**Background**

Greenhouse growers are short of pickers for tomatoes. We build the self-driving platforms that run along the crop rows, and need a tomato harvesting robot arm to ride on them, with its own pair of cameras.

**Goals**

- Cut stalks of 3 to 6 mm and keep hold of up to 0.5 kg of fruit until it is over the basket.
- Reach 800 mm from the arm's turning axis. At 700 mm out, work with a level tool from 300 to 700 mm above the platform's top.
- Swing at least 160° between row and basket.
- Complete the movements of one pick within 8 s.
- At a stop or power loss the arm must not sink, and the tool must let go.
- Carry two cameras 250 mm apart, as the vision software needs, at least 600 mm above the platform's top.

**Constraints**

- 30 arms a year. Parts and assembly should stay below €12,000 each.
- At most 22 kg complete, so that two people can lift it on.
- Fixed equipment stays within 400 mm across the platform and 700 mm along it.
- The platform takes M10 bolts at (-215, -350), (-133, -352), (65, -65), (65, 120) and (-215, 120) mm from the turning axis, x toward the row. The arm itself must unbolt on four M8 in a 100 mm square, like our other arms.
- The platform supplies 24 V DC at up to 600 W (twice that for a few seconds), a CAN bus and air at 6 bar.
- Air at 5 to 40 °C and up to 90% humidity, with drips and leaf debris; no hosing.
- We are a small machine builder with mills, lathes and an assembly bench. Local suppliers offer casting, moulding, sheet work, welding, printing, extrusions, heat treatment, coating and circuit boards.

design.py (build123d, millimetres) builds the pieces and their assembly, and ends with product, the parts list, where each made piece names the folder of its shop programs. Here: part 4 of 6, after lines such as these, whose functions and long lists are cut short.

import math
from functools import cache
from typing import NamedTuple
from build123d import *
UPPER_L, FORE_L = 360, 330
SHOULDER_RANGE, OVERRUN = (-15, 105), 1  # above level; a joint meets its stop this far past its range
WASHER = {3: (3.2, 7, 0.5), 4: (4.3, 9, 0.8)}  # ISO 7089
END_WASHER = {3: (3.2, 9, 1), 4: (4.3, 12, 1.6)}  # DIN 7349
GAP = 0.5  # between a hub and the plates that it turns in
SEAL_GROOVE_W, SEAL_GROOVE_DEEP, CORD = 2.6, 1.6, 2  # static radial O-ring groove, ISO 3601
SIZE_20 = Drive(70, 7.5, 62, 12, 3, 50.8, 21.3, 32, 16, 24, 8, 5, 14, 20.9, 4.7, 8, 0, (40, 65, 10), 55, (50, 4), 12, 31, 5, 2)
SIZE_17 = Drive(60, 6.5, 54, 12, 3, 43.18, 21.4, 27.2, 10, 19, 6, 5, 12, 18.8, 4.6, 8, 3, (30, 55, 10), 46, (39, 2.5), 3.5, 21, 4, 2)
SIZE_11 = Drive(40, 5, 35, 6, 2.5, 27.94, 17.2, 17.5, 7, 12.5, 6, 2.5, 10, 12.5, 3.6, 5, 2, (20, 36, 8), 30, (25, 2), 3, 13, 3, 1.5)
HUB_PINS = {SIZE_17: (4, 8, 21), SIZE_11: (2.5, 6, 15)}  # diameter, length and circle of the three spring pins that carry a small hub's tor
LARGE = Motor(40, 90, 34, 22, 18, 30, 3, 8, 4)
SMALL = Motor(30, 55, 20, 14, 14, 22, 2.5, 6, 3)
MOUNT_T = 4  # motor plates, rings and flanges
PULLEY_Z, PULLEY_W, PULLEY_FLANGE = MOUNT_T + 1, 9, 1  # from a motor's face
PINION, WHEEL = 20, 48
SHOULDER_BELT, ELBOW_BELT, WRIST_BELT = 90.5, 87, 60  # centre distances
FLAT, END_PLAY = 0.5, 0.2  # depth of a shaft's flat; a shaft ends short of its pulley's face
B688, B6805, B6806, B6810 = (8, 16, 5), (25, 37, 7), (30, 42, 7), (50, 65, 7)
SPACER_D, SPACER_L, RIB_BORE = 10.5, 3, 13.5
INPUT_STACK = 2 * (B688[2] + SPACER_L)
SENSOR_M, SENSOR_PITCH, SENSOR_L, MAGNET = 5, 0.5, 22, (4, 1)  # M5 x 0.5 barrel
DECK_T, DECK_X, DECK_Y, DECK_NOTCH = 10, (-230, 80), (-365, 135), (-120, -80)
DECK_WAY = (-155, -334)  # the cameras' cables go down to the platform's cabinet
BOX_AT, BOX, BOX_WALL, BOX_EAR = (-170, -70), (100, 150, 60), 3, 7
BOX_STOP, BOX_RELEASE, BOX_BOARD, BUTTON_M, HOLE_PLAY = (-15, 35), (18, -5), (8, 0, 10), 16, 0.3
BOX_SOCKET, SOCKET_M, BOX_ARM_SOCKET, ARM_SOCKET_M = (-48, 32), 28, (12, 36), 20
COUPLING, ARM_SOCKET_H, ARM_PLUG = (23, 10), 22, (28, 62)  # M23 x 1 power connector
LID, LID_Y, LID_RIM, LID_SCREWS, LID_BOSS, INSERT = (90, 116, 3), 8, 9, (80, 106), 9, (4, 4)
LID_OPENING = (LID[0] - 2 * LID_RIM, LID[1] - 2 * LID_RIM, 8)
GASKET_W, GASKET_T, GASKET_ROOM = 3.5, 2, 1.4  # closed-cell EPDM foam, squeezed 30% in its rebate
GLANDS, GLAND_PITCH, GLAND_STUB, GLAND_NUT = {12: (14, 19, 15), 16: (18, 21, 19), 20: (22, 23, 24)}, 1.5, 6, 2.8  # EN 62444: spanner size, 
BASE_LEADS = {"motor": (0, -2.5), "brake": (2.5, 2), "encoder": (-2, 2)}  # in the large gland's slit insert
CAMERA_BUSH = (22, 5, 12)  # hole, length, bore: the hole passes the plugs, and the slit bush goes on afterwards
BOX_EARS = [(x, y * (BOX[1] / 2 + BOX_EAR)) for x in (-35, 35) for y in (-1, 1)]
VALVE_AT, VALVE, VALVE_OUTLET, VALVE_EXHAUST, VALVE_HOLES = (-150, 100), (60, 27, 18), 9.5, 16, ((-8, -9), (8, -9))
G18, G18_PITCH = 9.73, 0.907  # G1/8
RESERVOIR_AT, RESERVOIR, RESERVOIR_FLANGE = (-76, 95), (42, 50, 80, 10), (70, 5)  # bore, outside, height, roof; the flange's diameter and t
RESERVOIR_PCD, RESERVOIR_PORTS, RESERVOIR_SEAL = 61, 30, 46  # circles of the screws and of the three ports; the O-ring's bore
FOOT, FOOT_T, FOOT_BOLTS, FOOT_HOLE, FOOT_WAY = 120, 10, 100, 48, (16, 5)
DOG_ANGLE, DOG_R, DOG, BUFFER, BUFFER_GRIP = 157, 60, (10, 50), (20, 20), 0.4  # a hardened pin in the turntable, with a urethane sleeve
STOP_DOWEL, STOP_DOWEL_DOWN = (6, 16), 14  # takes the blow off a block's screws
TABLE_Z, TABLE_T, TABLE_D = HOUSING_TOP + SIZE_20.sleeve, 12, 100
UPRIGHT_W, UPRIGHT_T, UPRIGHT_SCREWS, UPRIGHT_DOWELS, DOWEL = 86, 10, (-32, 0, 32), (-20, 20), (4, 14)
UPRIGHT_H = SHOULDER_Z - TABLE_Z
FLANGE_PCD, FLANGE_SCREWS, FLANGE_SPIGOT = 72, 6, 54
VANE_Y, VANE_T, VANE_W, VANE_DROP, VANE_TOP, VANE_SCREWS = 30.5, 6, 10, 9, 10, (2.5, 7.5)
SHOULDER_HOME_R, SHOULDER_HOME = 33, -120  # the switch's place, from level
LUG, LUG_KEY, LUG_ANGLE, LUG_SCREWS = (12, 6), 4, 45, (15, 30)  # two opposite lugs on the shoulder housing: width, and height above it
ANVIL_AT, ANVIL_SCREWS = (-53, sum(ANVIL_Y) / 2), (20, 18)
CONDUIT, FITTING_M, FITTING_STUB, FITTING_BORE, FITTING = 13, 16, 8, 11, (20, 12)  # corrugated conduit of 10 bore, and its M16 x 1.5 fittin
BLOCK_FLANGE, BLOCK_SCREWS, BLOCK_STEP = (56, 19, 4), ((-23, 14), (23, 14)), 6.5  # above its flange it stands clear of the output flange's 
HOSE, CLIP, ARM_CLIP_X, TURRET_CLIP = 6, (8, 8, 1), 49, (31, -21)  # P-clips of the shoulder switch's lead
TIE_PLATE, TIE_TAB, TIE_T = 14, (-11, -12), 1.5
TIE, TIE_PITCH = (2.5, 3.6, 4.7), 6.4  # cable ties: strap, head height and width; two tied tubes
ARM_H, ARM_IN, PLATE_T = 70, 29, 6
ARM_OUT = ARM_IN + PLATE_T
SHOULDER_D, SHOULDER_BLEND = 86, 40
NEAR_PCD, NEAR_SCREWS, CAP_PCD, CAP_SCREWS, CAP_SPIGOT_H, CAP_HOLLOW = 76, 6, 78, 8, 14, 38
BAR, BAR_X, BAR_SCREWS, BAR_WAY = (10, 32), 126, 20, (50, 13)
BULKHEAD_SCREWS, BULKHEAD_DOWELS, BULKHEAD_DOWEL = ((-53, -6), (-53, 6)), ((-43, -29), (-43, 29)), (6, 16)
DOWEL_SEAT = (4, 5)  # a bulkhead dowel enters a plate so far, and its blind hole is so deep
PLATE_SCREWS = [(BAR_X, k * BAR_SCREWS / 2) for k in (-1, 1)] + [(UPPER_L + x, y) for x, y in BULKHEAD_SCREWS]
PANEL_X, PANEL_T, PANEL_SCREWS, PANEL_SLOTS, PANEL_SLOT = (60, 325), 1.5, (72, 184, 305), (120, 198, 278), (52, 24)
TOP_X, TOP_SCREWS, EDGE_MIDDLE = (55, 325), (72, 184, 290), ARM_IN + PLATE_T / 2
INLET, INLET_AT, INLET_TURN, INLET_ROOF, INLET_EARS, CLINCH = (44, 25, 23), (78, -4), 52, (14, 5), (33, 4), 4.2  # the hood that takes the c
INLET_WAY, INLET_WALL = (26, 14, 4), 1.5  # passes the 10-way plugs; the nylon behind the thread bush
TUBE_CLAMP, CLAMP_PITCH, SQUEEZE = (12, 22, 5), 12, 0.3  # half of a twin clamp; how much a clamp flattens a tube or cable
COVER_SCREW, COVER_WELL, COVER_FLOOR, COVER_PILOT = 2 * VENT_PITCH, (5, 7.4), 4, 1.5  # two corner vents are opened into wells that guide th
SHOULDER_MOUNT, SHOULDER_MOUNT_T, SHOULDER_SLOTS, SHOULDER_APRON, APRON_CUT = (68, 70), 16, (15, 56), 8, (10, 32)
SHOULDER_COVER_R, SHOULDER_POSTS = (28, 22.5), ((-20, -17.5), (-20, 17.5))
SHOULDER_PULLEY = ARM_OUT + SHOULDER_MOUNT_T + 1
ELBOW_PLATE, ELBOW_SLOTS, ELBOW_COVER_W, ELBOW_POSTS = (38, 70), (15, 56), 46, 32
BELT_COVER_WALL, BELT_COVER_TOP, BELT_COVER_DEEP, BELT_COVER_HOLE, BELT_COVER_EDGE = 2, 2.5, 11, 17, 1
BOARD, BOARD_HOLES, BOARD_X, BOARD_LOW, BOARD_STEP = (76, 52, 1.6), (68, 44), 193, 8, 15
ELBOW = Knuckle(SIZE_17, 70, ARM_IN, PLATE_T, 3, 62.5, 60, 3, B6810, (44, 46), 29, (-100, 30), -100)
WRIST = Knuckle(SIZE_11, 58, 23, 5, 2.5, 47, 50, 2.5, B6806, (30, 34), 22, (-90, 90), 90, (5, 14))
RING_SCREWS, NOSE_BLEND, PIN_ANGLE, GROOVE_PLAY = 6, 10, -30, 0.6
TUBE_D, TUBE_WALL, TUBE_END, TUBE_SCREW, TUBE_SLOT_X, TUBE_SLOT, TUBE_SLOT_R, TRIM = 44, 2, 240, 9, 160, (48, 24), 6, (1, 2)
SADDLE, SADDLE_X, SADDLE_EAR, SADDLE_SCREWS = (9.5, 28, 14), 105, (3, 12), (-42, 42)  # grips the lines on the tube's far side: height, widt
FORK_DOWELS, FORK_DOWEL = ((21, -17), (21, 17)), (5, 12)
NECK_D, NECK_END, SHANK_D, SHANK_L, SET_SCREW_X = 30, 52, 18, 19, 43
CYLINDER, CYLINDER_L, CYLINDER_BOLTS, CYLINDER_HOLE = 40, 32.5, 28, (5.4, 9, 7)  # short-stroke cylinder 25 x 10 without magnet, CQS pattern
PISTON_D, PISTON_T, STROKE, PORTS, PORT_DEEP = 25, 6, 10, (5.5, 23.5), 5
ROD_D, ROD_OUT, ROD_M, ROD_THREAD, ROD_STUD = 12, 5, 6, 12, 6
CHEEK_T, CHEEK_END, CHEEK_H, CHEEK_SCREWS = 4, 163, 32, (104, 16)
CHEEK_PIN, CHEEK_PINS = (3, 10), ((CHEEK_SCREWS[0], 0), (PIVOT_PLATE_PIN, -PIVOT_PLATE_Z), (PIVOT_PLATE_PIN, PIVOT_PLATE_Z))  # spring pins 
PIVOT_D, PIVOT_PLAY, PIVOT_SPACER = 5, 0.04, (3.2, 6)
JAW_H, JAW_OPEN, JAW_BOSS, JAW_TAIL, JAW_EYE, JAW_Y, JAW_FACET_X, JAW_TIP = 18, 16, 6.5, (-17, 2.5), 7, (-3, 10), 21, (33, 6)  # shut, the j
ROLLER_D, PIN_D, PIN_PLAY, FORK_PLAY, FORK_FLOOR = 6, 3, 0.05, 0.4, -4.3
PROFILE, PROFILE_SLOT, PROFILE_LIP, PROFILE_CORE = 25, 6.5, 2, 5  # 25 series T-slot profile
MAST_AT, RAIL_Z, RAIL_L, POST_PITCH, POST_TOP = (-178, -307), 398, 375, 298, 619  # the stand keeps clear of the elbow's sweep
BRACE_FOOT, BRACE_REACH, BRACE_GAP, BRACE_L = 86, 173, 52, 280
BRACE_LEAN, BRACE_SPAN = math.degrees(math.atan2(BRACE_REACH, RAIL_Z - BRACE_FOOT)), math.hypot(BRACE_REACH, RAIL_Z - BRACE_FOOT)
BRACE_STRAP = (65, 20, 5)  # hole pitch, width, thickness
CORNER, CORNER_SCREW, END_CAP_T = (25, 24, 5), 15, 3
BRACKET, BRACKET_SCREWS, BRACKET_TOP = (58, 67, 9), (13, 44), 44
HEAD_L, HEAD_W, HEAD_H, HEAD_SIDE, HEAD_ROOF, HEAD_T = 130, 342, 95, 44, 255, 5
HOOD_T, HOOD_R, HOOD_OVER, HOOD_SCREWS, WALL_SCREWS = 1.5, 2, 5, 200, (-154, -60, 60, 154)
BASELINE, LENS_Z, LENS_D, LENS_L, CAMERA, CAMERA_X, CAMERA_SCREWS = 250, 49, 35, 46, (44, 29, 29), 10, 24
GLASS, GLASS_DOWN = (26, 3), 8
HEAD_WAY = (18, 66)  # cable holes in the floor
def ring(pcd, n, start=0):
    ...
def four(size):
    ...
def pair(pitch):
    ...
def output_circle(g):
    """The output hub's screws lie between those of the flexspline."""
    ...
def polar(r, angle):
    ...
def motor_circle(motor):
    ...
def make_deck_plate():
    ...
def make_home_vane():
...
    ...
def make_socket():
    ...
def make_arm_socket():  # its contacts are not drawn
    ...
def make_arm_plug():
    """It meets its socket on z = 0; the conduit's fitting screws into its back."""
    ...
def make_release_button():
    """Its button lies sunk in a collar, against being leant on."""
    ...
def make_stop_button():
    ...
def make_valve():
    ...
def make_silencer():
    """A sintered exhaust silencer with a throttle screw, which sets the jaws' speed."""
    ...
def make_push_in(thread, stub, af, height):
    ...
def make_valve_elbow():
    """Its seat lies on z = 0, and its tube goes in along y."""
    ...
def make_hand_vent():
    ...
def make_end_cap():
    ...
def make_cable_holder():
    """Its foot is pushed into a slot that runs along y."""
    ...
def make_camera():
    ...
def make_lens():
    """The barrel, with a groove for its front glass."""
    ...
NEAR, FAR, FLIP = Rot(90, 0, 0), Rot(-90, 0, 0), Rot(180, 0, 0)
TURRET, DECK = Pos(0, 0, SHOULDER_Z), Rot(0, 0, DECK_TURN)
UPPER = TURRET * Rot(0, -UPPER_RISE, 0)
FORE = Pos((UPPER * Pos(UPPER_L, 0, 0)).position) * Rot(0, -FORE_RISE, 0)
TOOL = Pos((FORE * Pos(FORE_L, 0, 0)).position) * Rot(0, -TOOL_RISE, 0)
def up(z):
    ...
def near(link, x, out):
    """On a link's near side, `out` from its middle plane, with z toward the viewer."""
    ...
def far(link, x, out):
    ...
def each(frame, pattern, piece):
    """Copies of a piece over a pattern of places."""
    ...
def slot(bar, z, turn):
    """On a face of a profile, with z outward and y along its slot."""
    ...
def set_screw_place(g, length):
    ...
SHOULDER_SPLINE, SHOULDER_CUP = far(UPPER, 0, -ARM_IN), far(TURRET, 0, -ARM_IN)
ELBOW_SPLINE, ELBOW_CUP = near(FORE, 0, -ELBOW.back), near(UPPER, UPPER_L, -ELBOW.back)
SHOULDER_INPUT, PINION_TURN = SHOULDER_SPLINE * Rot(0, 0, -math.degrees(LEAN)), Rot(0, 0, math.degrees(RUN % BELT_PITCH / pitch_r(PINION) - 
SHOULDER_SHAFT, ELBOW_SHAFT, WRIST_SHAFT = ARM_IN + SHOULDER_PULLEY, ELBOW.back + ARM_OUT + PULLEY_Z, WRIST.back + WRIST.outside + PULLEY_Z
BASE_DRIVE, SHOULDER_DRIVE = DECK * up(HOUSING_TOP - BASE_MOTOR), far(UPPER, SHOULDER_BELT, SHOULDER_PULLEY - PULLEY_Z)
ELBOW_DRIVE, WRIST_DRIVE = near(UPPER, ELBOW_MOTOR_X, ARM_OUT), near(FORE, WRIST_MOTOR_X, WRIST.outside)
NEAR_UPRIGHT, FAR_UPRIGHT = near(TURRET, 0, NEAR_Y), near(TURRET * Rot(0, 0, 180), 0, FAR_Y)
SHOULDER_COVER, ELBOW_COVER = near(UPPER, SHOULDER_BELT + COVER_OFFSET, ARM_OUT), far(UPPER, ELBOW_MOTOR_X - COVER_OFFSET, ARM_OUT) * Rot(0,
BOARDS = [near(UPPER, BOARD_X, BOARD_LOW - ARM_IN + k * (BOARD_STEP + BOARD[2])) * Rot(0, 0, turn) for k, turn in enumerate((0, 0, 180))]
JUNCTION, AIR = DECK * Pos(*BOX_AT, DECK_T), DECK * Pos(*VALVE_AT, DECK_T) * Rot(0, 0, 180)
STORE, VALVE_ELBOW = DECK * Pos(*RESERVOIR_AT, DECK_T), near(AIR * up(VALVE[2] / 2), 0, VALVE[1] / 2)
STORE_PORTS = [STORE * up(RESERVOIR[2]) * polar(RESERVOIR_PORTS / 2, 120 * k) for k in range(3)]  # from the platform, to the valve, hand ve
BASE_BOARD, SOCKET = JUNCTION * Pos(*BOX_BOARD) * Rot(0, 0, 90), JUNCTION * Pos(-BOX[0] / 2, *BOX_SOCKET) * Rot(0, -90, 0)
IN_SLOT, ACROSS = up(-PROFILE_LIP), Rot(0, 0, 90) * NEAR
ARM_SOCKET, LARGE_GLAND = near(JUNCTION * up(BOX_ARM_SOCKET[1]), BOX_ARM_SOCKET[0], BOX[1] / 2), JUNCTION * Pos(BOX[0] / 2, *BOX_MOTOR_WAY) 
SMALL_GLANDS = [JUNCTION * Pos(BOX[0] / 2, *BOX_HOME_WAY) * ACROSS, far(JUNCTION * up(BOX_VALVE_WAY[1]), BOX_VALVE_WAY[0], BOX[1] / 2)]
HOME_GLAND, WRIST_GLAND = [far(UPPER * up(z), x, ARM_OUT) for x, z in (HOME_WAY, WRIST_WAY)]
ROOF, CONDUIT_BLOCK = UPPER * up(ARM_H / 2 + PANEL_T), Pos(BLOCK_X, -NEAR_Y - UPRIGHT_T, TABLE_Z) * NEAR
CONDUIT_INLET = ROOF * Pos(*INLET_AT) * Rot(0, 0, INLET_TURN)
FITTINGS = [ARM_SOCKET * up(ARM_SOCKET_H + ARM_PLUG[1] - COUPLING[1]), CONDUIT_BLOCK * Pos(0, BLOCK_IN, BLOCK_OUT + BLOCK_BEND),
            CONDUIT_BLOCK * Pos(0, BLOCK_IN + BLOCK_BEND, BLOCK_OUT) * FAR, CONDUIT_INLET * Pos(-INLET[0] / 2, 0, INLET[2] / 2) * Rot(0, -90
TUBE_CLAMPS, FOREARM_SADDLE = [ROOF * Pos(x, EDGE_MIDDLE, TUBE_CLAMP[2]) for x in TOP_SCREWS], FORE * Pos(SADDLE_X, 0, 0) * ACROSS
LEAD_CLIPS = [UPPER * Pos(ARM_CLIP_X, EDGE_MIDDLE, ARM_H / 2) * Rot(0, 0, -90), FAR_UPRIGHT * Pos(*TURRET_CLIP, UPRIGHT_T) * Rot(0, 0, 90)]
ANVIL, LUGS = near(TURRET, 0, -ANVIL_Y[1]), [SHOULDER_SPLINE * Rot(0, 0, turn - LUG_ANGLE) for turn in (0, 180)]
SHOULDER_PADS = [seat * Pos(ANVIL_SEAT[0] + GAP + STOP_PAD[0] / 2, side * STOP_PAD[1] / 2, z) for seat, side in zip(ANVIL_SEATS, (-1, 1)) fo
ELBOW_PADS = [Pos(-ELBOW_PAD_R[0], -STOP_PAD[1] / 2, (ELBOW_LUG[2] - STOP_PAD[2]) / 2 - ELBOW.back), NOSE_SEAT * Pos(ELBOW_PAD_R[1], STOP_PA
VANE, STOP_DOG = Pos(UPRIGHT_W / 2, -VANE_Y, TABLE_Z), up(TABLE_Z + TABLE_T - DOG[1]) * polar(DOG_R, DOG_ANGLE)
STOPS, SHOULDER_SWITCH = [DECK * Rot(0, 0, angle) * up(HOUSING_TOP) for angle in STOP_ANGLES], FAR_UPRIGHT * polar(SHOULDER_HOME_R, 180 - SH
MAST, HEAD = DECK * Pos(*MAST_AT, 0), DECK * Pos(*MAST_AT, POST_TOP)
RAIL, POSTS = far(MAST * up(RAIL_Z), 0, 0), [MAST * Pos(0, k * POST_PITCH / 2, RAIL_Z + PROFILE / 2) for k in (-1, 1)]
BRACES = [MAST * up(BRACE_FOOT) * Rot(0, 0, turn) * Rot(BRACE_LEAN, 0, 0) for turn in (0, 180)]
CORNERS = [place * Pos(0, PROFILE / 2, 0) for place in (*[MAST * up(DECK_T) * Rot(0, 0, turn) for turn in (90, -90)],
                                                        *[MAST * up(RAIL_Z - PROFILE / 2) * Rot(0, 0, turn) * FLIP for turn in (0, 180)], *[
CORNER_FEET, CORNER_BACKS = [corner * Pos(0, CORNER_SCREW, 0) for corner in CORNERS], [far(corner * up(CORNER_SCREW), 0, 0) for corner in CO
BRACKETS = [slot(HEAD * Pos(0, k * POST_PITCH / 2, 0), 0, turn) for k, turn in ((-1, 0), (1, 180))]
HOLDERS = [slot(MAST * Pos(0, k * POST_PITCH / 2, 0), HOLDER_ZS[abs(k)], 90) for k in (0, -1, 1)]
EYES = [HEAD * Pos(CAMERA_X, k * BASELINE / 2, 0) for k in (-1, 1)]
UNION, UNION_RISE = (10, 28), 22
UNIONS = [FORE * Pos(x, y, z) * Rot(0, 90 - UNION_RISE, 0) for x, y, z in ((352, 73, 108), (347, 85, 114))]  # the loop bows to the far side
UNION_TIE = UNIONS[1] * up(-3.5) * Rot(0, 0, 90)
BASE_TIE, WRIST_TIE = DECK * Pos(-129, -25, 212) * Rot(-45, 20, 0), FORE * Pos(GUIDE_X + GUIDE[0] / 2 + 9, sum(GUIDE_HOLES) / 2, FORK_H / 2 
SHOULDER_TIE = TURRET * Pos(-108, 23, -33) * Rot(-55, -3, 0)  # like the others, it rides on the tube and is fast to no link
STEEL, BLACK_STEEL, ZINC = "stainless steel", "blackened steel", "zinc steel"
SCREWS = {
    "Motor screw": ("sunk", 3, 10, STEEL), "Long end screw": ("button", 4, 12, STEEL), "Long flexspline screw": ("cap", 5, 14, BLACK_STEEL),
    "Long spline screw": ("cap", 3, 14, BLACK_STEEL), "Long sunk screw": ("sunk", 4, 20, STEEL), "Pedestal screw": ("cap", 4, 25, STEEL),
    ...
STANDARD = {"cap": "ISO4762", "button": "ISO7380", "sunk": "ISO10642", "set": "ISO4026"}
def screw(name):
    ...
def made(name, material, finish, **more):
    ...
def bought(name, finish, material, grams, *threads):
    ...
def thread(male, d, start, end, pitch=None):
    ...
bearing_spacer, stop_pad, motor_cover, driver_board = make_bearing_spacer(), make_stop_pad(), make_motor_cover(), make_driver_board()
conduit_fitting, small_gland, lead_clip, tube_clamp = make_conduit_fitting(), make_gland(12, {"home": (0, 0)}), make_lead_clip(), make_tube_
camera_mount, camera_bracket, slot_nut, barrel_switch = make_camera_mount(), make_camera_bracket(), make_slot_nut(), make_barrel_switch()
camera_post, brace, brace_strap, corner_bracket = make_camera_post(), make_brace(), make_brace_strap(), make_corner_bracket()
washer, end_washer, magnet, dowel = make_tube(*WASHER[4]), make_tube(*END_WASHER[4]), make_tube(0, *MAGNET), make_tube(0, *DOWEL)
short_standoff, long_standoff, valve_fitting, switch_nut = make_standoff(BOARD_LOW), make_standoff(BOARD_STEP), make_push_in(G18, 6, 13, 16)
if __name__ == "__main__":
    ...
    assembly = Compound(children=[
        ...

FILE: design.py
        ELBOW_CUP * up(SIZE_17.seat) * make_flexspline(SIZE_17),  # Flexspline 17-1
        ELBOW_CUP * up(SIZE_17.face + SIZE_17.boss_t) * make_washer_ring(SIZE_17),  # Washer ring 17-1
        *each(ELBOW_CUP * up(SIZE_17.face + SIZE_17.boss_t + SIZE_17.ring_t), ring(SIZE_17.boss_pcd, SIZE_17.boss_n), screw("Flexspline screw")),  # Flexspline screw
        ELBOW_SPLINE * up(SIZE_17.seat) * make_circular_spline(SIZE_17),  # Circular spline 17-1
        *each(ELBOW_SPLINE * up(SIZE_17.seat + SIZE_17.w), ring(SIZE_17.pcd, SIZE_17.n), screw("Spline screw")),  # Spline screw
        ELBOW_SPLINE * FLIP * make_retainer(ELBOW),  # Elbow retainer-1
        *each(ELBOW_SPLINE * FLIP * up(ELBOW.retainer_t), ring(ELBOW.retainer_pcd, RING_SCREWS), screw("Small sunk screw")),  # Small sunk screw
        ELBOW_SPLINE * FLIP * polar(ELBOW.home_r, 180 + ELBOW.home) * up(ELBOW.retainer_t - MAGNET[1]) * magnet,  # Home magnet-2
        ELBOW_SPLINE * up(ELBOW.width - ELBOW.bearing[2]) * make_ball_ring(ELBOW.bearing, True),  # Elbow bearing outer ring-1
        ELBOW_SPLINE * up(ELBOW.width - ELBOW.bearing[2]) * make_ball_ring(ELBOW.bearing, False),  # Elbow bearing inner ring-1
        FORE * Pos(ELBOW.nose[0], 0, 0) * make_forearm_tube(),  # Forearm tube-1
        far(FORE, TUBE_SLOT_X, 0) * make_tube_trim(),  # Tube trim-1
        FOREARM_SADDLE * make_forearm_saddle(),  # Forearm saddle-1
        *each(FOREARM_SADDLE, [polar(TUBE_D / 2 + SADDLE_EAR[0], angle) * Rot(0, 90, 0) for angle in SADDLE_SCREWS], screw("Saddle screw")),  # Saddle screw
        *each(FORE * Rot(0, 0, 0), [(x, 0, TUBE_D / 2) for x in (ELBOW.nose[0] + TUBE_SCREW, TUBE_END - TUBE_SCREW)], screw("Button screw")),  # Button screw
        *each(FORE * Rot(90, 0, 0), [(x, 0, TUBE_D / 2) for x in (ELBOW.nose[0] + TUBE_SCREW, TUBE_END - TUBE_SCREW)], screw("Button screw")),  # Button screw
        *each(FORE * Rot(180, 0, 0), [(x, 0, TUBE_D / 2) for x in (ELBOW.nose[0] + TUBE_SCREW, TUBE_END - TUBE_SCREW)], screw("Button screw")),  # Button screw
        *each(FORE * Rot(270, 0, 0), [(x, 0, TUBE_D / 2) for x in (ELBOW.nose[0] + TUBE_SCREW, TUBE_END - TUBE_SCREW)], screw("Button screw")),  # Button screw
        # Upper arm
        LUGS[0] * make_shoulder_housing(),  # Shoulder housing-1
        *[lug * make_stop_lug() for lug in LUGS],  # Stop lug
        *[lug * Pos(SHOULDER_D / 2 + LUG[1], 0, z) * Rot(0, 90, 0) * screw("Lug screw") for lug in LUGS for z in LUG_SCREWS],  # Lug screw
        SHOULDER_SPLINE * make_roller_ring(SIZE_20, True),  # Roller bearing 20 outer ring-2
        SHOULDER_CUP * make_roller_ring(SIZE_20, False),  # Roller bearing 20 inner ring-2
        SHOULDER_CUP * make_output_hub(SIZE_20),  # Output hub 20-2
        SHOULDER_CUP * up(-SIZE_20.sleeve) * make_sleeve(SIZE_20),  # Sleeve 20-2
        SHOULDER_CUP * up(SIZE_20.seat) * make_flexspline(SIZE_20),  # Flexspline 20-2
        SHOULDER_CUP * up(SIZE_20.face + SIZE_20.boss_t) * make_washer_ring(SIZE_20),  # Washer ring 20-2
        *each(SHOULDER_CUP * up(SIZE_20.face + SIZE_20.boss_t + SIZE_20.ring_t), ring(SIZE_20.boss_pcd, SIZE_20.boss_n), screw("Long flexspline screw")),  # Long flexspline screw
        SHOULDER_SPLINE * up(SIZE_20.seat) * make_circular_spline(SIZE_20),  # Circular spline 20-2
        *each(SHOULDER_SPLINE * up(SIZE_20.seat + SIZE_20.w), ring(SIZE_20.pcd, SIZE_20.n), screw("Long spline screw")),  # Long spline screw
        far(UPPER, 0, ARM_OUT) * make_input_cap(),  # Input cap-1
        far(UPPER, 0, ARM_OUT - CAP_SPIGOT_H + 3 + SEAL_GROOVE_W / 2) * make_o_ring(66),  # Shoulder O-ring-1
        far(UPPER, 0, ARM_OUT + MOUNT_T - MAGNET[1]) * polar(SHOULDER_HOME_R, SHOULDER_RANGE[1] - SHOULDER_HOME) * magnet,  # Home magnet-3
        SHOULDER_INPUT * up(SHOULDER_SHAFT - INPUT_STACK) * make_ball_ring(B688, True),  # Input bearing outer ring-3
        SHOULDER_INPUT * up(SHOULDER_SHAFT - INPUT_STACK) * make_ball_ring(B688, False),  # Input bearing inner ring-3
        SHOULDER_INPUT * up(SIZE_20.seat) * make_input_shaft(SIZE_20, SHOULDER_SHAFT),  # Shoulder input shaft-1
        SHOULDER_INPUT * up(SHOULDER_SHAFT - INPUT_STACK + B688[2]) * bearing_spacer,  # Bearing spacer-3
        SHOULDER_INPUT * up(SHOULDER_SHAFT - INPUT_STACK / 2) * make_ball_ring(B688, True),  # Input bearing outer ring-4
        SHOULDER_INPUT * up(SHOULDER_SHAFT - INPUT_STACK / 2) * make_ball_ring(B688, False),  # Input bearing inner ring-4
        SHOULDER_INPUT * up(SIZE_20.seat) * make_wave_generator(SIZE_20),  # Wave generator 20-2
        SHOULDER_INPUT * up(SIZE_20.seat) * FLIP * end_washer,  # End washer-3
        SHOULDER_INPUT * up(SIZE_20.seat - END_WASHER[4][2]) * FLIP * screw("End screw"),  # End screw-2
        near(UPPER, UPPER_L, ARM_OUT) * make_ring(ELBOW),  # Elbow ring-1
        ELBOW_CUP * up(ELBOW.width - ELBOW.bearing[2] / 2) * make_o_ring(ELBOW.bearing[0] - 2 * CORD),  # Elbow O-ring-1
        ELBOW_CUP * up(ELBOW_SHAFT - INPUT_STACK) * make_ball_ring(B688, True),  # Input bearing outer ring-5
        ELBOW_CUP * up(ELBOW_SHAFT - INPUT_STACK) * make_ball_ring(B688, False),  # Input bearing inner ring-5
        ELBOW_CUP * up(SIZE_17.seat) * make_input_shaft(SIZE_17, ELBOW_SHAFT),  # Elbow input shaft-1
        ELBOW_CUP * up(ELBOW_SHAFT - INPUT_STACK + B688[2]) * bearing_spacer,  # Bearing spacer-4
        ELBOW_CUP * up(ELBOW_SHAFT - INPUT_STACK / 2) * make_ball_ring(B688, True),  # Input bearing outer ring-6
        ELBOW_CUP * up(ELBOW_SHAFT - INPUT_STACK / 2) * make_ball_ring(B688, False),  # Input bearing inner ring-6
        ELBOW_CUP * up(SIZE_17.seat) * make_wave_generator(SIZE_17),  # Wave generator 17-1
        ELBOW_CUP * up(SIZE_17.seat) * FLIP * end_washer,  # End washer-4
        ELBOW_CUP * up(SIZE_17.seat - END_WASHER[4][2]) * FLIP * screw("End screw"),  # End screw-3
        ELBOW_CUP * set_screw_place(SIZE_17, 5) * screw("Generator set screw"),  # Generator set screw-1
        ELBOW_DRIVE * make_elbow_motor_plate(),  # Elbow motor plate-1
        ELBOW_DRIVE * make_motor_case(LARGE),  # Large motor case-2
        ELBOW_DRIVE * make_motor_rotor(LARGE),  # Large motor rotor-2
        ELBOW_DRIVE * make_motor_brake(LARGE),  # Large motor brake-2
        ELBOW_DRIVE * make_motor_encoder(LARGE),  # Large motor encoder-2
        *each(ELBOW_DRIVE * up(MOUNT_T), motor_circle(LARGE), screw("Motor screw")),  # Motor screw
        far(UPPER, SHOULDER_BELT, ARM_OUT) * make_shoulder_motor_mount(),  # Shoulder motor mount-1
        SHOULDER_DRIVE * make_motor_case(LARGE),  # Large motor case-3
        SHOULDER_DRIVE * PINION_TURN * make_motor_rotor(LARGE),  # Large motor rotor-3
        SHOULDER_DRIVE * make_motor_brake(LARGE),  # Large motor brake-3
        SHOULDER_DRIVE * make_motor_encoder(LARGE),  # Large motor encoder-3
        *each(SHOULDER_DRIVE * up(MOUNT_T), motor_circle(LARGE), screw("Motor screw")),  # Motor screw
        near(UPPER, 0, ARM_IN) * make_near_plate(),  # Near plate-1
        near(UPPER, BAR_X, 0) * make_spacer_bar(),  # Spacer bar-1
        near(UPPER, UPPER_L, 0) * make_elbow_bulkhead(),  # Elbow bulkhead-1
        *[copy for side in (far, near) for copy in each(side(UPPER, UPPER_L, ARM_IN + DOWEL_SEAT[0] - BULKHEAD_DOWEL[1]), BULKHEAD_DOWELS, make_tube(0, *BULKHEAD_DOWEL))],  # Bulkhead dowel
        *each(near(UPPER, UPPER_L, 0), ELBOW_PADS, stop_pad),  # Stop pad
        *each(near(UPPER, 0, ARM_OUT), PLATE_SCREWS, screw("Plate screw")),  # Plate screw
        far(UPPER, 0, ARM_IN) * make_far_plate(),  # Far plate-1
        HOME_GLAND * small_gland,  # Small cable gland-1
        WRIST_GLAND * make_gland(16, {"wrist": (0, 0)}),  # Wrist cable gland-1
        *[place * lead_clip for place in LEAD_CLIPS],  # Lead clip
        *[place * up(2 * CLIP[2]) * screw("Clip screw") for place in LEAD_CLIPS],  # Clip screw
        *each(far(UPPER, UPPER_L, ARM_OUT), output_circle(SIZE_17), screw("Hub screw")),  # Hub screw
        far(UPPER, UPPER_L - ELBOW.home_r, ARM_IN + GAP) * barrel_switch,  # Home switch-2
        far(UPPER, UPPER_L - ELBOW.home_r, ARM_OUT) * switch_nut,  # Switch nut-2
        *each(far(UPPER, 0, ARM_OUT + MOUNT_T), ring(CAP_PCD, CAP_SCREWS, 180 / CAP_SCREWS), screw("Cap screw")),  # Cap screw
        *each(near(UPPER, 0, ARM_OUT), ring(NEAR_PCD, NEAR_SCREWS), screw("Plate screw")),  # Plate screw
        *each(far(UPPER, 0, ARM_OUT), PLATE_SCREWS, screw("Plate screw")),  # Plate screw
        *each(near(UPPER, UPPER_L, ARM_OUT + MOUNT_T), ring(ELBOW.ring_pcd, RING_SCREWS), screw("Motor screw")),  # Motor screw
        *each(ELBOW_DRIVE * up(MOUNT_T), four(ELBOW_SLOTS), washer),  # Washer
        *each(ELBOW_DRIVE * up(MOUNT_T + WASHER[4][2]), four(ELBOW_SLOTS), screw("Elbow tension screw")),  # Elbow tension screw
        ELBOW_CUP * up(ELBOW_SHAFT - SPACER_L) * bearing_spacer,  # Bearing spacer-5
        ELBOW_CUP * up(ELBOW_SHAFT) * make_pulley(PINION, 8),  # Pulley-2
        ELBOW_CUP * up(ELBOW_SHAFT) * up(PULLEY_W) * end_washer,  # End washer-5
        ELBOW_CUP * up(ELBOW_SHAFT) * up(PULLEY_W + END_WASHER[4][2]) * screw("End screw"),  # End screw-4
        ELBOW_DRIVE * up(PULLEY_Z) * make_pulley(PINION, 8),  # Pulley-3
        ELBOW_DRIVE * up(PULLEY_Z) * up(PULLEY_W) * end_washer,  # End washer-6
        ELBOW_DRIVE * up(PULLEY_Z) * up(PULLEY_W + END_WASHER[4][2]) * screw("End screw"),  # End screw-5
        ELBOW_DRIVE * up(PULLEY_Z + PULLEY_W / 2) * make_belt(PINION, PINION, ELBOW_BELT),  # Elbow belt-1
        *each(near(UPPER, UPPER_L - ELBOW_BELT / 2, ARM_OUT), pair(ELBOW_POSTS), long_standoff),  # Long standoff
        near(UPPER, UPPER_L - ELBOW_BELT / 2, ARM_OUT + MOUNT_T) * make_elbow_belt_cover(),  # Elbow belt cover-1
        *each(near(UPPER, UPPER_L - ELBOW_BELT / 2, ARM_OUT + MOUNT_T + BELT_COVER_DEEP + BELT_COVER_TOP), pair(ELBOW_POSTS), screw("Button screw")),  # Button screw
        *each(SHOULDER_DRIVE * up(MOUNT_T), four(SHOULDER_SLOTS), washer),  # Washer
        *each(SHOULDER_DRIVE * up(MOUNT_T + WASHER[4][2]), four(SHOULDER_SLOTS), screw("Shoulder tension screw")),  # Shoulder tension screw
        BOARDS[0] * driver_board,  # Driver board-1
        *each(BOARDS[0] * FLIP, four(BOARD_HOLES), short_standoff),  # Short standoff
        *each(BOARDS[1] * FLIP, four(BOARD_HOLES), long_standoff),  # Long standoff
        BOARDS[1] * driver_board,  # Driver board-2
        *each(BOARDS[2] * FLIP, four(BOARD_HOLES), long_standoff),  # Long standoff
        BOARDS[2] * driver_board,  # Driver board-3
        *each(BOARDS[2] * up(BOARD[2]), four(BOARD_HOLES), make_hex_nut(3, 5.5, 2.4)),  # Board nut
        *each(far(UPPER, BOARD_X, ARM_OUT), four(BOARD_HOLES), screw("Motor screw")),  # Motor screw
        UPPER * up(ARM_H / 2) * make_top_panel(),  # Top panel-1
        *each(CONDUIT_INLET * up(-PANEL_T) * FLIP, pair(INLET_EARS[0]), make_clinch_nut()),  # Inlet nut
        CONDUIT_INLET * make_gasket(INLET_WAY),  # Inlet gasket-1
        CONDUIT_INLET * make_conduit_inlet(),  # Conduit inlet-1
        *each(CONDUIT_INLET * up(INLET_EARS[1]), pair(INLET_EARS[0]), screw("Inlet screw")),  # Inlet screw
        FITTINGS[3] * conduit_fitting,  # Arm conduit fitting-1
        *each(ROOF, [(x, -EDGE_MIDDLE) for x in TOP_SCREWS], screw("Small cover screw")),  # Small cover screw
        *[place * Rot(turn, 0, 0) * tube_clamp for turn in (180, 0) for place in TUBE_CLAMPS],  # Tube clamp
        *[place * up(TUBE_CLAMP[2]) * screw("Tube clamp screw") for place in TUBE_CLAMPS],  # Tube clamp screw
        UPPER * FLIP * up(ARM_H / 2) * make_closing_panel(),  # Closing panel-1
        *each(UPPER * FLIP * up(ARM_H / 2 + PANEL_T), [(x, k * EDGE_MIDDLE) for x in PANEL_SCREWS for k in (-1, 1)], screw("Small cover screw")),  # Small cover screw
        # Camera head
        HEAD * make_camera_floor(),  # Camera floor-1
        *each(HEAD * Pos(HEAD_WAY[0], 0, HEAD_T), pair(2 * HEAD_WAY[1]), make_bush(*CAMERA_BUSH)),  # Cable bush
        *[eye * up(HEAD_T) * camera_mount for eye in EYES],  # Camera mount
        EYES[0] * up(LENS_Z) * make_camera(),  # Camera-1
        EYES[0] * Pos(CAMERA[0] / 2, 0, LENS_Z) * Rot(0, 90, 0) * make_lens(),  # Lens-1

        EYES[0] * Pos(CAMERA[0] / 2 + LENS_L - GLASS_DOWN, 0, LENS_Z) * Rot(0, 90, 0) * make_tube(0, *GLASS),  # Lens glass-1
        EYES[1] * up(LENS_Z) * make_camera(),  # Camera-2
        EYES[1] * Pos(CAMERA[0] / 2, 0, LENS_Z) * Rot(0, 90, 0) * make_lens(),  # Lens-2
        EYES[1] * Pos(CAMERA[0] / 2 + LENS_L - GLASS_DOWN, 0, LENS_Z) * Rot(0, 90, 0) * make_tube(0, *GLASS),  # Lens glass-2
        *each(HEAD * Pos(CAMERA_X, 0, 0) * FLIP, four((CAMERA_SCREWS, BASELINE)), screw("Camera screw")),  # Camera screw
        HEAD * Pos(HEAD_L / 2 - HEAD_T, 0, 0) * ACROSS * make_front_wall(),  # Front wall-1
        HEAD * Pos(-HEAD_L / 2, 0, 0) * ACROSS * make_rear_wall(),  # Rear wall-1
        *each(HEAD * FLIP, [(k * (HEAD_L - HEAD_T) / 2, y) for k in (-1, 1) for y in WALL_SCREWS], screw("Pivot plate screw")),  # Pivot plate screw
        # Junction box
        JUNCTION * make_junction_box(),  # Junction box-1
        ARM_SOCKET * make_arm_socket(),  # Arm socket-1
        ARM_SOCKET * up(-BOX_WALL - GLAND_NUT) * make_hex_nut(ARM_SOCKET_M, GLANDS[ARM_SOCKET_M][2], GLAND_NUT),  # Large lock nut-1
        ARM_SOCKET * up(ARM_SOCKET_H) * make_arm_plug(),  # Arm plug-1
        FITTINGS[0] * conduit_fitting,  # Box conduit fitting-1
        *each(JUNCTION * Pos(0, LID_Y, BOX[2]), four(LID_SCREWS), make_insert()),  # Lid insert
        *each(BASE_BOARD, four(BOARD_HOLES), make_insert()),  # Board insert
        JUNCTION * Pos(0, LID_Y, BOX[2] - GASKET_ROOM) * make_gasket(LID_OPENING),  # Lid gasket-1
        JUNCTION * up(BOX[2]) * make_junction_lid(),  # Junction lid-1
        JUNCTION * Pos(*BOX_STOP, BOX[2] + LID[2]) * make_stop_button(),  # Stop button-1
        JUNCTION * Pos(*BOX_RELEASE, BOX[2] + LID[2]) * make_release_button(),  # Brake release button-1
        *each(JUNCTION * up(BOX[2] - 4), [BOX_STOP, BOX_RELEASE], make_hex_nut(16, 20, 4)),  # Panel nut
        *each(JUNCTION * Pos(0, LID_Y, BOX[2] + LID[2]), four(LID_SCREWS), screw("Lid screw")),  # Lid screw
        SOCKET * make_socket(),  # Base socket-1
        SOCKET * up(-BOX_WALL - 3) * make_hex_nut(SOCKET_M, 32, 3),  # Socket nut-1
        *[place * small_gland for place in SMALL_GLANDS],  # Small cable gland
        *[place * up(-BOX_WALL - GLAND_NUT) * make_hex_nut(12, GLANDS[12][2], GLAND_NUT) for place in SMALL_GLANDS],  # Small lock nut
        LARGE_GLAND * make_gland(20, BASE_LEADS),  # Large cable gland-1
        LARGE_GLAND * up(-BOX_WALL - GLAND_NUT) * make_hex_nut(20, GLANDS[20][2], GLAND_NUT),  # Large lock nut-2
        # Deck and mast
        DECK * make_deck_plate(),  # Deck plate-1
        DECK * Pos(*DECK_WAY, DECK_T) * make_bush(*CAMERA_BUSH),  # Cable bush-3
        MAST * up(DECK_T) * make_camera_mast(),  # Camera mast-1
        MAST * FLIP * screw("Mast foot screw"),  # Mast foot screw-1
        *[place * IN_SLOT * slot_nut for place in CORNER_BACKS[:2]],  # Slot nut
        *[slot(MAST, BRACE_FOOT, turn) * IN_SLOT * slot_nut for turn in (-90, 90)],  # Slot nut
        *[place * IN_SLOT * slot_nut for place in CORNER_BACKS[2:4]],  # Slot nut
        CORNERS[0] * corner_bracket,  # Corner bracket-1
        CORNER_FEET[0] * up(CORNER[2]) * screw("Corner screw"),  # Corner screw-1
        CORNER_BACKS[0] * up(CORNER[2]) * screw("Corner screw"),  # Corner screw-2
        CORNERS[1] * corner_bracket,  # Corner bracket-2
        CORNER_FEET[1] * up(CORNER[2]) * screw("Corner screw"),  # Corner screw-3
        CORNER_BACKS[1] * up(CORNER[2]) * screw("Corner screw"),  # Corner screw-4
        BASE_BOARD * driver_board,  # Driver board-4
        *each(BASE_BOARD * up(BOARD[2]), four(BOARD_HOLES), screw("Board screw")),  # Board screw
        *each(JUNCTION * up(4), BOX_EARS, screw("Hub screw")),  # Hub screw
        AIR * make_valve(),  # Valve-1
        *each(AIR * up(VALVE[2]), VALVE_HOLES, screw("Valve screw")),  # Valve screw
        *[far(AIR * up(VALVE[2] / 2), k * VALVE_OUTLET, VALVE[1] / 2) * valve_fitting for k in (-1, 1)],  # Valve fitting
        VALVE_ELBOW * make_valve_elbow(),  # Valve elbow-1
        STORE * up(CORD / 2) * make_o_ring(RESERVOIR_SEAL),  # Reservoir O-ring-1
        STORE * make_air_reservoir(),  # Air reservoir-1
        *each(STORE * up(RESERVOIR_FLANGE[1]), ring(RESERVOIR_PCD, 4, 45), screw("Reservoir screw")),  # Reservoir screw
        STORE_PORTS[0] * make_push_in(G18, 6, 13, 24),  # Check valve-1
        STORE_PORTS[1] * valve_fitting,  # Valve fitting-3
        STORE_PORTS[2] * make_hand_vent(),  # Hand vent-1
        *[near(AIR * up(VALVE[2] / 2), k * VALVE_EXHAUST, VALVE[1] / 2) * make_silencer() for k in (-1, 1)],  # Silencer
        # Camera stand
        RAIL * up(-RAIL_L / 2) * make_camera_rail(),  # Camera rail-1
        CORNER_FEET[2] * IN_SLOT * slot_nut,  # Slot nut-7
        CORNER_FEET[3] * IN_SLOT * slot_nut,  # Slot nut-8
        CORNER_FEET[4] * IN_SLOT * slot_nut,  # Slot nut-9
        CORNER_FEET[5] * IN_SLOT * slot_nut,  # Slot nut-10
        slot(RAIL, -BRACE_REACH, -90) * IN_SLOT * slot_nut,  # Slot nut-11
        slot(RAIL, BRACE_REACH, 90) * IN_SLOT * slot_nut,  # Slot nut-12
        RAIL * FLIP * up(RAIL_L / 2) * make_end_cap(),  # End cap-1
        RAIL * up(RAIL_L / 2) * make_end_cap(),  # End cap-2
        CORNERS[2] * corner_bracket,  # Corner bracket-3
        CORNER_FEET[2] * up(CORNER[2]) * screw("Corner screw"),  # Corner screw-5
        CORNER_BACKS[2] * up(CORNER[2]) * screw("Corner screw"),  # Corner screw-6
        CORNERS[3] * corner_bracket,  # Corner bracket-4
        CORNER_FEET[3] * up(CORNER[2]) * screw("Corner screw"),  # Corner screw-7
        CORNER_BACKS[3] * up(CORNER[2]) * screw("Corner screw"),  # Corner screw-8
        BRACES[0] * up(BRACE_GAP) * brace,  # Brace-1
        slot(BRACES[0], BRACE_STRAP[0], -90) * IN_SLOT * slot_nut,  # Slot nut-13
        slot(BRACES[0], BRACE_SPAN - BRACE_STRAP[0], -90) * IN_SLOT * slot_nut,  # Slot nut-14
        *[slot(BRACES[0], z, -90) * brace_strap for z in (BRACE_STRAP[0] / 2, BRACE_SPAN - BRACE_STRAP[0] / 2)],  # Brace strap
        *each(slot(BRACES[0], 0, -90) * up(BRACE_STRAP[2]), [(0, BRACE_STRAP[0]), (0, BRACE_SPAN - BRACE_STRAP[0])], screw("Corner screw")),  # Corner screw
        *each(slot(BRACES[0], 0, -90) * up(BRACE_STRAP[2]), [(0, 0), (0, BRACE_SPAN)], screw("Corner screw")),  # Corner screw
        BRACES[1] * up(BRACE_GAP) * brace,  # Brace-2
        slot(BRACES[1], BRACE_STRAP[0], -90) * IN_SLOT * slot_nut,  # Slot nut-15
        slot(BRACES[1], BRACE_SPAN - BRACE_STRAP[0], -90) * IN_SLOT * slot_nut,  # Slot nut-16
        *[slot(BRACES[1], z, -90) * brace_strap for z in (BRACE_STRAP[0] / 2, BRACE_SPAN - BRACE_STRAP[0] / 2)],  # Brace strap
        *each(slot(BRACES[1], 0, -90) * up(BRACE_STRAP[2]), [(0, BRACE_STRAP[0]), (0, BRACE_SPAN - BRACE_STRAP[0])], screw("Corner screw")),  # Corner screw
        *each(slot(BRACES[1], 0, -90) * up(BRACE_STRAP[2]), [(0, 0), (0, BRACE_SPAN)], screw("Corner screw")),  # Corner screw
        *[post * camera_post for post in POSTS],  # Camera post
        *[place * IN_SLOT * slot_nut for place in CORNER_BACKS[4:]],  # Slot nut
        CORNERS[4] * corner_bracket,  # Corner bracket-5
        CORNER_FEET[4] * up(CORNER[2]) * screw("Corner screw"),  # Corner screw-17
        CORNER_BACKS[4] * up(CORNER[2]) * screw("Corner screw"),  # Corner screw-18
        CORNERS[5] * corner_bracket,  # Corner bracket-6
        CORNER_FEET[5] * up(CORNER[2]) * screw("Corner screw"),  # Corner screw-19
        CORNER_BACKS[5] * up(CORNER[2]) * screw("Corner screw"),  # Corner screw-20
        *[bracket * Pos(0, -BRACKET_SCREWS[1], 0) * IN_SLOT * slot_nut for bracket in BRACKETS],  # Slot nut
        *[bracket * Pos(0, -BRACKET_SCREWS[0], 0) * IN_SLOT * slot_nut for bracket in BRACKETS],  # Slot nut
        BRACKETS[0] * camera_bracket,  # Camera bracket-1
        *each(BRACKETS[0] * up(BRACKET[2]), [(0, -y) for y in BRACKET_SCREWS], screw("Bracket screw")),  # Bracket screw
        BRACKETS[1] * camera_bracket,  # Camera bracket-2
        *each(BRACKETS[1] * up(BRACKET[2]), [(0, -y) for y in BRACKET_SCREWS], screw("Bracket screw")),  # Bracket screw
        *[place * make_cable_holder() for place in HOLDERS],  # Cable holder
        *each(HEAD * up(HEAD_T), four((BRACKET_TOP, POST_PITCH + PROFILE + BRACKET[2])), screw("Hub screw")),  # Hub screw
        HEAD * ACROSS * make_camera_hood(),  # Camera hood-1
        *each(HEAD * up(HEAD_H + HOOD_T), four((HEAD_L - HEAD_T, HOOD_SCREWS)), screw("Small cover screw")),  # Small cover screw
        *each(DECK * up(DECK_T + FOOT_T), four((FOOT_BOLTS, FOOT_BOLTS)), screw("Deck screw")),  # Deck screw
        # Turret
        up(TABLE_Z) * make_turntable(),  # Turntable-1
        Pos(*ANVIL_AT, TABLE_Z + TABLE_T - STOP_DOWEL[1] / 2) * make_tube(0, *STOP_DOWEL),  # Stop dowel-3
        ANVIL * make_shoulder_stop(),  # Shoulder stop-1
        *each(ANVIL, SHOULDER_PADS, stop_pad),  # Stop pad
        *each(Pos(*ANVIL_AT, TABLE_Z + 5.5) * FLIP, four(ANVIL_SCREWS), screw("Shoulder stop screw")),  # Shoulder stop screw
        *each(up(TABLE_Z + TABLE_T - 5.5), output_circle(SIZE_20), screw("Turret screw")),  # Turret screw
        VANE * make_home_vane(),  # Home vane-1
        VANE * Pos(VANE_T / 2, 0, -VANE_DROP) * magnet,  # Home magnet-4
        *each(VANE * Pos(VANE_T, 0, 0) * Rot(0, 90, 0), [(-z, 0) for z in VANE_SCREWS], screw("Pivot plate screw")),  # Pivot plate screw
        *each(FAR_UPRIGHT * up(-DOWEL[1] / 2), [(x, TABLE_T / 2 - UPRIGHT_H) for x in UPRIGHT_DOWELS], dowel),  # Upright dowel
        *each(NEAR_UPRIGHT * up(-DOWEL[1] / 2), [(x, TABLE_T / 2 - UPRIGHT_H) for x in UPRIGHT_DOWELS], dowel),  # Upright dowel
        FAR_UPRIGHT * make_far_upright(),  # Far upright-1
        FAR_UPRIGHT * up(1) * make_ball_ring(B6805, True),  # Shoulder bearing outer ring-1
        FAR_UPRIGHT * up(1) * make_ball_ring(B6805, False),  # Shoulder bearing inner ring-1
        SHOULDER_SWITCH * barrel_switch,  # Home switch-3
        SHOULDER_SWITCH * up(UPRIGHT_T) * switch_nut,  # Switch nut-3
        *each(FAR_UPRIGHT * up(UPRIGHT_T - 5.5), [(x, TABLE_T / 2 - UPRIGHT_H) for x in UPRIGHT_SCREWS], screw("Turret screw")),  # Turret screw
        STOP_DOG * make_tube(0, *DOG),  # Stop dog-1
        STOP_DOG * make_tube(DOG[0] - BUFFER_GRIP, *BUFFER),  # Stop buffer-1
        NEAR_UPRIGHT * make_near_upright(),  # Near upright-1
        *each(NEAR_UPRIGHT * up(UPRIGHT_T - 5.5), [(x, TABLE_T / 2 - UPRIGHT_H) for x in UPRIGHT_SCREWS], screw("Turret screw")),  # Turret screw
        NEAR_UPRIGHT * up(UPRIGHT_T) * make_output_flange(),  # Output flange-1
        *each(NEAR_UPRIGHT * up(UPRIGHT_T + MOUNT_T), output_circle(SIZE_20), screw("Hub sunk screw")),  # Hub sunk screw
        *each(NEAR_UPRIGHT * up(UPRIGHT_T + MOUNT_T), ring(FLANGE_PCD, FLANGE_SCREWS, 30), screw("Hub screw")),  # Hub screw
        NEAR_UPRIGHT * up(UPRIGHT_T + MOUNT_T) * make_tie_plate(),  # Tie plate-1
        NEAR_UPRIGHT * up(UPRIGHT_T + MOUNT_T + TIE_T) * screw("End screw"),  # End screw-6
        CONDUIT_BLOCK * make_conduit_block(),  # Conduit block-1
        *each(CONDUIT_BLOCK * up(BLOCK_FLANGE[2]), BLOCK_SCREWS, screw("Block screw")),  # Block screw
        *each(Pos(), FITTINGS[1:], make_thread_bush()),  # Thread bush
        FITTINGS[1] * conduit_fitting,  # Turret conduit fitting-1
        FITTINGS[2] * conduit_fitting,  # Arm conduit fitting-2
        # Shoulder belt
        SHOULDER_INPUT * up(SHOULDER_SHAFT - SPACER_L) * bearing_spacer,  # Bearing spacer-6
        SHOULDER_INPUT * up(SHOULDER_SHAFT) * make_pulley(WHEEL, 8),  # Large pulley-1
        SHOULDER_INPUT * up(SHOULDER_SHAFT) * up(PULLEY_W) * end_washer,  # End washer-7
        SHOULDER_INPUT * up(SHOULDER_SHAFT) * up(PULLEY_W + END_WASHER[4][2]) * screw("End screw"),  # End screw-7
        SHOULDER_DRIVE * PINION_TURN * up(PULLEY_Z) * make_pulley(PINION, 8),  # Pulley-4
        SHOULDER_DRIVE * PINION_TURN * up(PULLEY_Z) * up(PULLEY_W) * end_washer,  # End washer-8
        SHOULDER_DRIVE * PINION_TURN * up(PULLEY_Z) * up(PULLEY_W + END_WASHER[4][2]) * screw("End screw"),  # End screw-8
        far(UPPER, 0, SHOULDER_PULLEY + PULLEY_W / 2) * make_belt(WHEEL, PINION, SHOULDER_BELT),  # Shoulder belt-1
        *each(SHOULDER_DRIVE * up(MOUNT_T), SHOULDER_POSTS, make_standoff(BELT_COVER_DEEP + 1)),  # Middle standoff
        far(UPPER, 0, SHOULDER_PULLEY - 1) * make_shoulder_belt_cover(),  # Shoulder belt cover-1
        *each(SHOULDER_DRIVE * up(MOUNT_T + BELT_COVER_DEEP + 1 + BELT_COVER_TOP), SHOULDER_POSTS, screw("Button screw")),  # Button screw
        # Motor covers
        SHOULDER_COVER * motor_cover,  # Motor cover-1
        *each(SHOULDER_COVER * Pos(COVER_SCREW, 0, COVER_FLOOR), pair(2 * COVER_SCREW), screw("Cover screw")),  # Cover screw
        ELBOW_COVER * motor_cover,  # Motor cover-2
        *each(ELBOW_COVER * Pos(COVER_SCREW, 0, COVER_FLOOR), pair(2 * COVER_SCREW), screw("Cover screw")),  # Cover screw
        # Tool on the wrist
        near(TOOL, SET_SCREW_X, SHANK_D / 2 - 1 + 5) * screw("Shank set screw"),  # Shank set screw-1
        *[place * make_tube(HOSE + 0.2, *UNION) for place in UNIONS],  # Tube union
        UNION_TIE * make_tie(HOSE, 0),  # Union tie-1
        *[place * make_tie(HOSE, TIE_PITCH) for place in (BASE_TIE, WRIST_TIE)],  # Tube tie
        SHOULDER_TIE * make_tie(HOSE, 0),  # Single tube tie-1
    ])

    ALU, SHEET, STAINLESS = "aluminium 6061-T6", "aluminium 5052-H32", "stainless steel 303"
    WHITE, BLACK, DARK, HARD, BRIGHT = "#dcdcd6 paint", "#1d1a1d anodised aluminium", "#45414a anodised aluminium", "#8a8184 anodised aluminium", "aluminium"
    pieces = {}
    for material, finish, names in [
            (ALU, WHITE, "Near plate, Far plate, Shoulder housing, Elbow hub, Wrist hub, Wrist block, Near wrist plate, Far wrist plate, Elbow belt cover, Wrist belt cover, Shoulder belt cover, "
                         "Stop lug, Elbow bulkhead, Tool flange, Tool bar, Camera bracket, Camera floor, Front wall, Rear wall"),
            (ALU, BLACK, "Pedestal, Pedestal foot, Motor flange, Turntable, Near upright, Far upright, Output flange, Input cap, Shoulder motor mount, Elbow ring, Wrist ring, Elbow motor plate, "
                         "Wrist motor plate, Finger, Shoulder stop, Thread bush"),
            (ALU, BRIGHT, "Deck plate, Air reservoir, Base housing, Seal ring, Stop block, Home vane, Spacer bar, Elbow retainer, Wrist retainer, Camera mount, Brace strap"),
            (ALU, DARK, "Forearm tube, Pivot plate, Pivot strap"), (ALU, HARD, "Near cheek, Far cheek"), ("aluminium 7075-T6", HARD, "Jaw"),
            ("aluminium 7075-T6", BRIGHT, "Output hub 20, Output hub 17, Output hub 11"), ("aluminium 6063-T6", BRIGHT, "Camera mast, Camera rail, Camera post, Brace"),
            (STAINLESS, STEEL, "Sleeve 20, Sleeve 17, Sleeve 11, Shoulder input shaft, Elbow input shaft, Wrist input shaft, Bearing spacer, Pivot spacer"),
            ("stainless steel 304", STEEL, "Washer ring 20, Washer ring 17, Washer ring 11"),
            (SHEET, "#33342f paint", "Closing panel, Top panel"), (SHEET, WHITE, "Camera hood"), (SHEET, BRIGHT, "Tie plate"), ("PA12", WHITE, "Motor cover, Wrist motor cover, Junction box, Junction lid"),
            ("PA12", "#1d1a1d paint", "Wrist box, Conduit block, Conduit inlet"), ("PA12", "#1d1a1d plastic", "Tube clamp, Forearm saddle"), ("stainless steel 420", STEEL, "Blade, Wedge, Jaw roller"),
            ("rubber NBR", "black rubber", "Stalk pad"), ("TPU", "black rubber", "Stop pad"), ("foam", "black rubber", "Lid gasket, Inlet gasket"), ("FR4", "green plastic", "Driver board")]:
        for name in names.split(", "):
            pieces |= made(name, material, finish)
    for name, (kind, m, length, finish) in SCREWS.items():
        pieces[name] = {"bought": f"{STANDARD[kind]} M{m}x{length}", "finish": finish}
    for size, g, torque, grams, rollers, load in ((20, SIZE_20, 40, (130, 56, 84), (92.7, 67.3), 10.6), (17, SIZE_17, 24, (75, 30, 45), (70.7, 49.3), 8.36), (11, SIZE_11, 5, (25, 10, 15), (23.6, 16.4), 3.1)):
        reducer, z = f"strain wave reducer, cup component set {size}, 100 to 1, {torque} N m", g.w + g.hub_h / 2
        bearing = "crossed roller bearing {} x {} x {}, split outer ring, sealed, {} kN".format(*g.roller, load)
        pieces |= {f"Circular spline {size}": bought(reducer, "grey steel", "cast iron", grams[0]), f"Flexspline {size}": bought(reducer, "bright steel", "alloy steel", grams[1]),
                   f"Wave generator {size}": bought(reducer, "bright steel", "bearing steel", grams[2], *([thread(False, g.set_m, (g.hub / 2, 0, z), (g.shaft / 2, 0, z))] if g.set_m else [])),
                   f"Roller bearing {size} outer ring": bought(bearing, "ground steel", "bearing steel", rollers[0]), f"Roller bearing {size} inner ring": bought(bearing, "ground steel", "bearing steel", rollers[1])}
    for name, k, rating, grams in (("Large", LARGE, "150 W, 0.19 N m, 6900 rpm, with 0.4 N m", (390, 160, 130, 25)), ("Small", SMALL, "30 W, 0.05 N m, 5700 rpm, with 0.1 N m", (135, 55, 45, 12))):
        motor, end = f"DC servo motor 24 V {rating} spring brake and 500-line encoder with index, 5 V line driver", PULLEY_Z + PULLEY_W - END_PLAY
        pieces |= {f"{name} motor case": bought(motor, "bright steel", "steel", grams[0], *[thread(False, k.m, p.position, p.position - Vector(0, 0, 7)) for p in motor_circle(k).locations]),
                   f"{name} motor rotor": bought(motor, "copper", "steel", grams[1], thread(False, k.end_m, (0, 0, end), (0, 0, end - 10))),
                   f"{name} motor brake": bought(motor, BLACK_STEEL, "steel", grams[2]), f"{name} motor encoder": bought(motor, "black plastic", "PBT-GF30", grams[3])}
    for name, length, grams in (("Short", BOARD_LOW, 1.6), ("Middle", BELT_COVER_DEEP + 1, 2.5), ("Long", BOARD_STEP, 3.2)):
        pieces[f"{name} standoff"] = bought(f"hexagon standoff M3 x {length}, male-female", "brass", "brass", grams, thread(True, 3, (0, 0, 0), (0, 0, -6)), thread(False, 3, (0, 0, length), (0, 0, length - 6.5)))
    for name, teeth in (("Shoulder", 95), ("Elbow", 78), ("Wrist", 60)):
        pieces[f"{name} belt"] = {**bought(f"timing belt round-tooth 3 mm, 6 wide, endless, {3 * teeth} long, {teeth} teeth", "black rubber", "rubber", round(0.04 * teeth, 1)), "flexible": True}
    for name, code, size, load, grams in (("Input", 688, B688, 1.3, 2), ("Shoulder", 6805, B6805, 4.3, 11), ("Elbow", 6810, B6810, 6.1, 26), ("Wrist", 6806, B6806, 2.9, 13)):
        bearing = "ball bearing {}-2RS, {} x {} x {}, contact seals on both sides, {} kN".format(code, *size, load)
        pieces |= {f"{name} bearing {side} ring": bought(bearing, "ground steel", "bearing steel", grams) for side in ("outer", "inner")}
    for name, (d, length) in {"Jaw pin": (PIN_D, JAW_H), "Pivot pin": (PIVOT_D, CHEEK_H), "Stop dog": DOG, "Stop dowel": STOP_DOWEL, "Wrist stop pin": WRIST.pin,
                              "Fork dowel": FORK_DOWEL, "Bulkhead dowel": BULKHEAD_DOWEL}.items():
        pieces[name] = bought(f"hardened dowel pin {d} m6 x {length}, martensitic stainless, ISO 8734", "ground steel", "stainless steel 420", round(0.0061 * d * d * length, 1))
    for name, (d, length, *_) in {"Cheek pin": CHEEK_PIN, "Elbow hub pin": HUB_PINS[SIZE_17], "Wrist hub pin": HUB_PINS[SIZE_11]}.items():
        pieces[name] = bought(f"slotted spring pin {d} x {length}, heavy, stainless, ISO 8752", STEEL, "spring steel", round(0.0038 * d * d * length, 2))
    CYLINDER_NAME = "short-stroke air cylinder 25 x 10, 40 square, holes on 28 (CQS pattern), double-acting, inside thread M6, 295 N at 6 bar"
    rod_end = CYLINDER_L + ROD_OUT
    pieces |= {
        "Pulley": bought("timing pulley HTD 3M, 20 teeth, 6 mm belt, D bore 8", BRIGHT, "aluminium", 6), "Small bore pulley": bought("timing pulley HTD 3M, 20 teeth, 6 mm belt, D bore 6", BRIGHT, "aluminium", 6),
        "Large pulley": bought("timing pulley HTD 3M, 48 teeth, 6 mm belt, D bore 8", BRIGHT, "aluminium", 37),
        "Lip seal": bought("rotary shaft seal 50 x 72 x 8, type A, nbr", "black rubber", "rubber NBR", 22), "Base O-ring": {"bought": "ORING 76x2"}, "Shoulder O-ring": {"bought": "ORING 66x2"},
        "Shaft seal": bought("rotary shaft seal 10 x 17 x 3, type G, nbr", "black rubber", "rubber NBR", 0.9), "Elbow O-ring": {"bought": "ORING 46x2"}, "Wrist O-ring": {"bought": "ORING 26x2"},
        "Stop buffer": bought("urethane sleeve 20 x 20 for a 10 mm pin, 90 Shore A", "black rubber", "rubber", 6),
        "Disc spring": {**bought("disc spring DIN 2093 C 10 x 5.2 x 0.25, 0.55 high, 58 N", STEEL, "spring steel", 0.1), "flexible": True},
        "Jaw shim": bought("shim ring DIN 988 5 x 10 x 0.3", STEEL, "spring steel", 0.1), "Lid insert": {"bought": "INSERT M3x4"}, "Board insert": {"bought": "INSERT M3x4"},
        "Washer": {"bought": "ISO7089 M4"}, "Small washer": {"bought": "ISO7089 M3"}, "End washer": bought("heavy washer DIN 7349 M4 x 12", STEEL, STEEL, 1.2),
        "Small end washer": bought("heavy washer DIN 7349 M3 x 9", STEEL, STEEL, 0.4), "Generator washer": bought("large washer DIN 9021 M2.5 x 8", STEEL, STEEL, 0.3),
        "Board nut": {"bought": "ISO4032 M3", "finish": STEEL}, "Upright dowel": {"bought": "ISO2338 4x14"},
        "Home magnet": {"bought": "MAGNET 4x1"}, "Home switch": bought("Hall sensor, M5 x 0.5 barrel, 22 long, 24 V, NPN", STEEL, STEEL, 4, thread(True, SENSOR_M, (0, 0, 0), (0, 0, SENSOR_L), SENSOR_PITCH)),
        "Switch nut": {"bought": "ISO4035 M5x0.5"}, "Base home switch": bought("Hall sensor, block 8 x 7 x 20, 24 V, NPN", "black plastic", "PBT-GF30", 3),
        "Cylinder body": bought(CYLINDER_NAME, BRIGHT, "aluminium", 100, *[thread(False, 5, (-CYLINDER / 2, 0, z), (PORT_DEEP - CYLINDER / 2, 0, z)) for z in PORTS]),
        "Piston rod": bought(CYLINDER_NAME, STEEL, STEEL, 28, thread(False, ROD_M, (0, 0, rod_end), (0, 0, rod_end - ROD_THREAD))),

        "Cylinder fitting": bought("miniature push-in fitting M5, 6 mm tube, straight, 10 bar", "nickel", "brass", 5, thread(True, 5, (0, 0, 0), (0, 0, -4))),
        "Valve fitting": bought("push-in fitting G1/8, 6 mm tube, straight, 10 bar", "nickel", "brass", 13, thread(True, G18, (0, 0, 0), (0, 0, -6), G18_PITCH)),
        "Valve elbow": bought("push-in fitting G1/8, 6 mm tube, swivelling elbow, 10 bar", "nickel", "brass", 15, thread(True, G18, (0, 0, 0), (0, 0, -6), G18_PITCH)),
        "Check valve": bought("check valve G1/8 with push-in end for 6 mm tube, free flow toward the thread, 10 bar", "nickel", "brass", 18, thread(True, G18, (0, 0, 0), (0, 0, -6), G18_PITCH)),
        "Hand vent": bought("hand vent valve G1/8 with knurled screw, 10 bar", "brass", "brass", 15, thread(True, G18, (0, 0, 0), (0, 0, -6), G18_PITCH)),
        "Reservoir O-ring": {"bought": "ORING 46x2"},
        "Valve": bought("pneumatic solenoid valve 5/2, spring return, G1/8, 24 V DC 3 W", BRIGHT, "aluminium", 110,
                        *[thread(False, G18, (x, k * VALVE[1] / 2, VALVE[2] / 2), (x, k * (VALVE[1] / 2 - 8), VALVE[2] / 2), G18_PITCH) for x, k in ((-VALVE_OUTLET, 1), (VALVE_OUTLET, 1), (0, -1), (-VALVE_EXHAUST, -1), (VALVE_EXHAUST, -1))]),
        "Silencer": bought("exhaust throttle silencer G1/8", "brass", "brass", 12, thread(True, G18, (0, 0, 0), (0, 0, -6), G18_PITCH)),
        "Tube union": bought("in-line push-in union, 6 mm tube", "white plastic", "PBT-GF30", 4),
        **{name: bought("conduit fitting M16 x 1.5 for 13 mm corrugated conduit, sealed, IP66", finish, "PA6", 4, thread(True, FITTING_M, (0, 0, 0), (0, 0, -FITTING_STUB), GLAND_PITCH))
           for name, finish in (("Box conduit fitting", "black plastic"), ("Turret conduit fitting", "#6d1b33 plastic"), ("Arm conduit fitting", "black plastic"))},
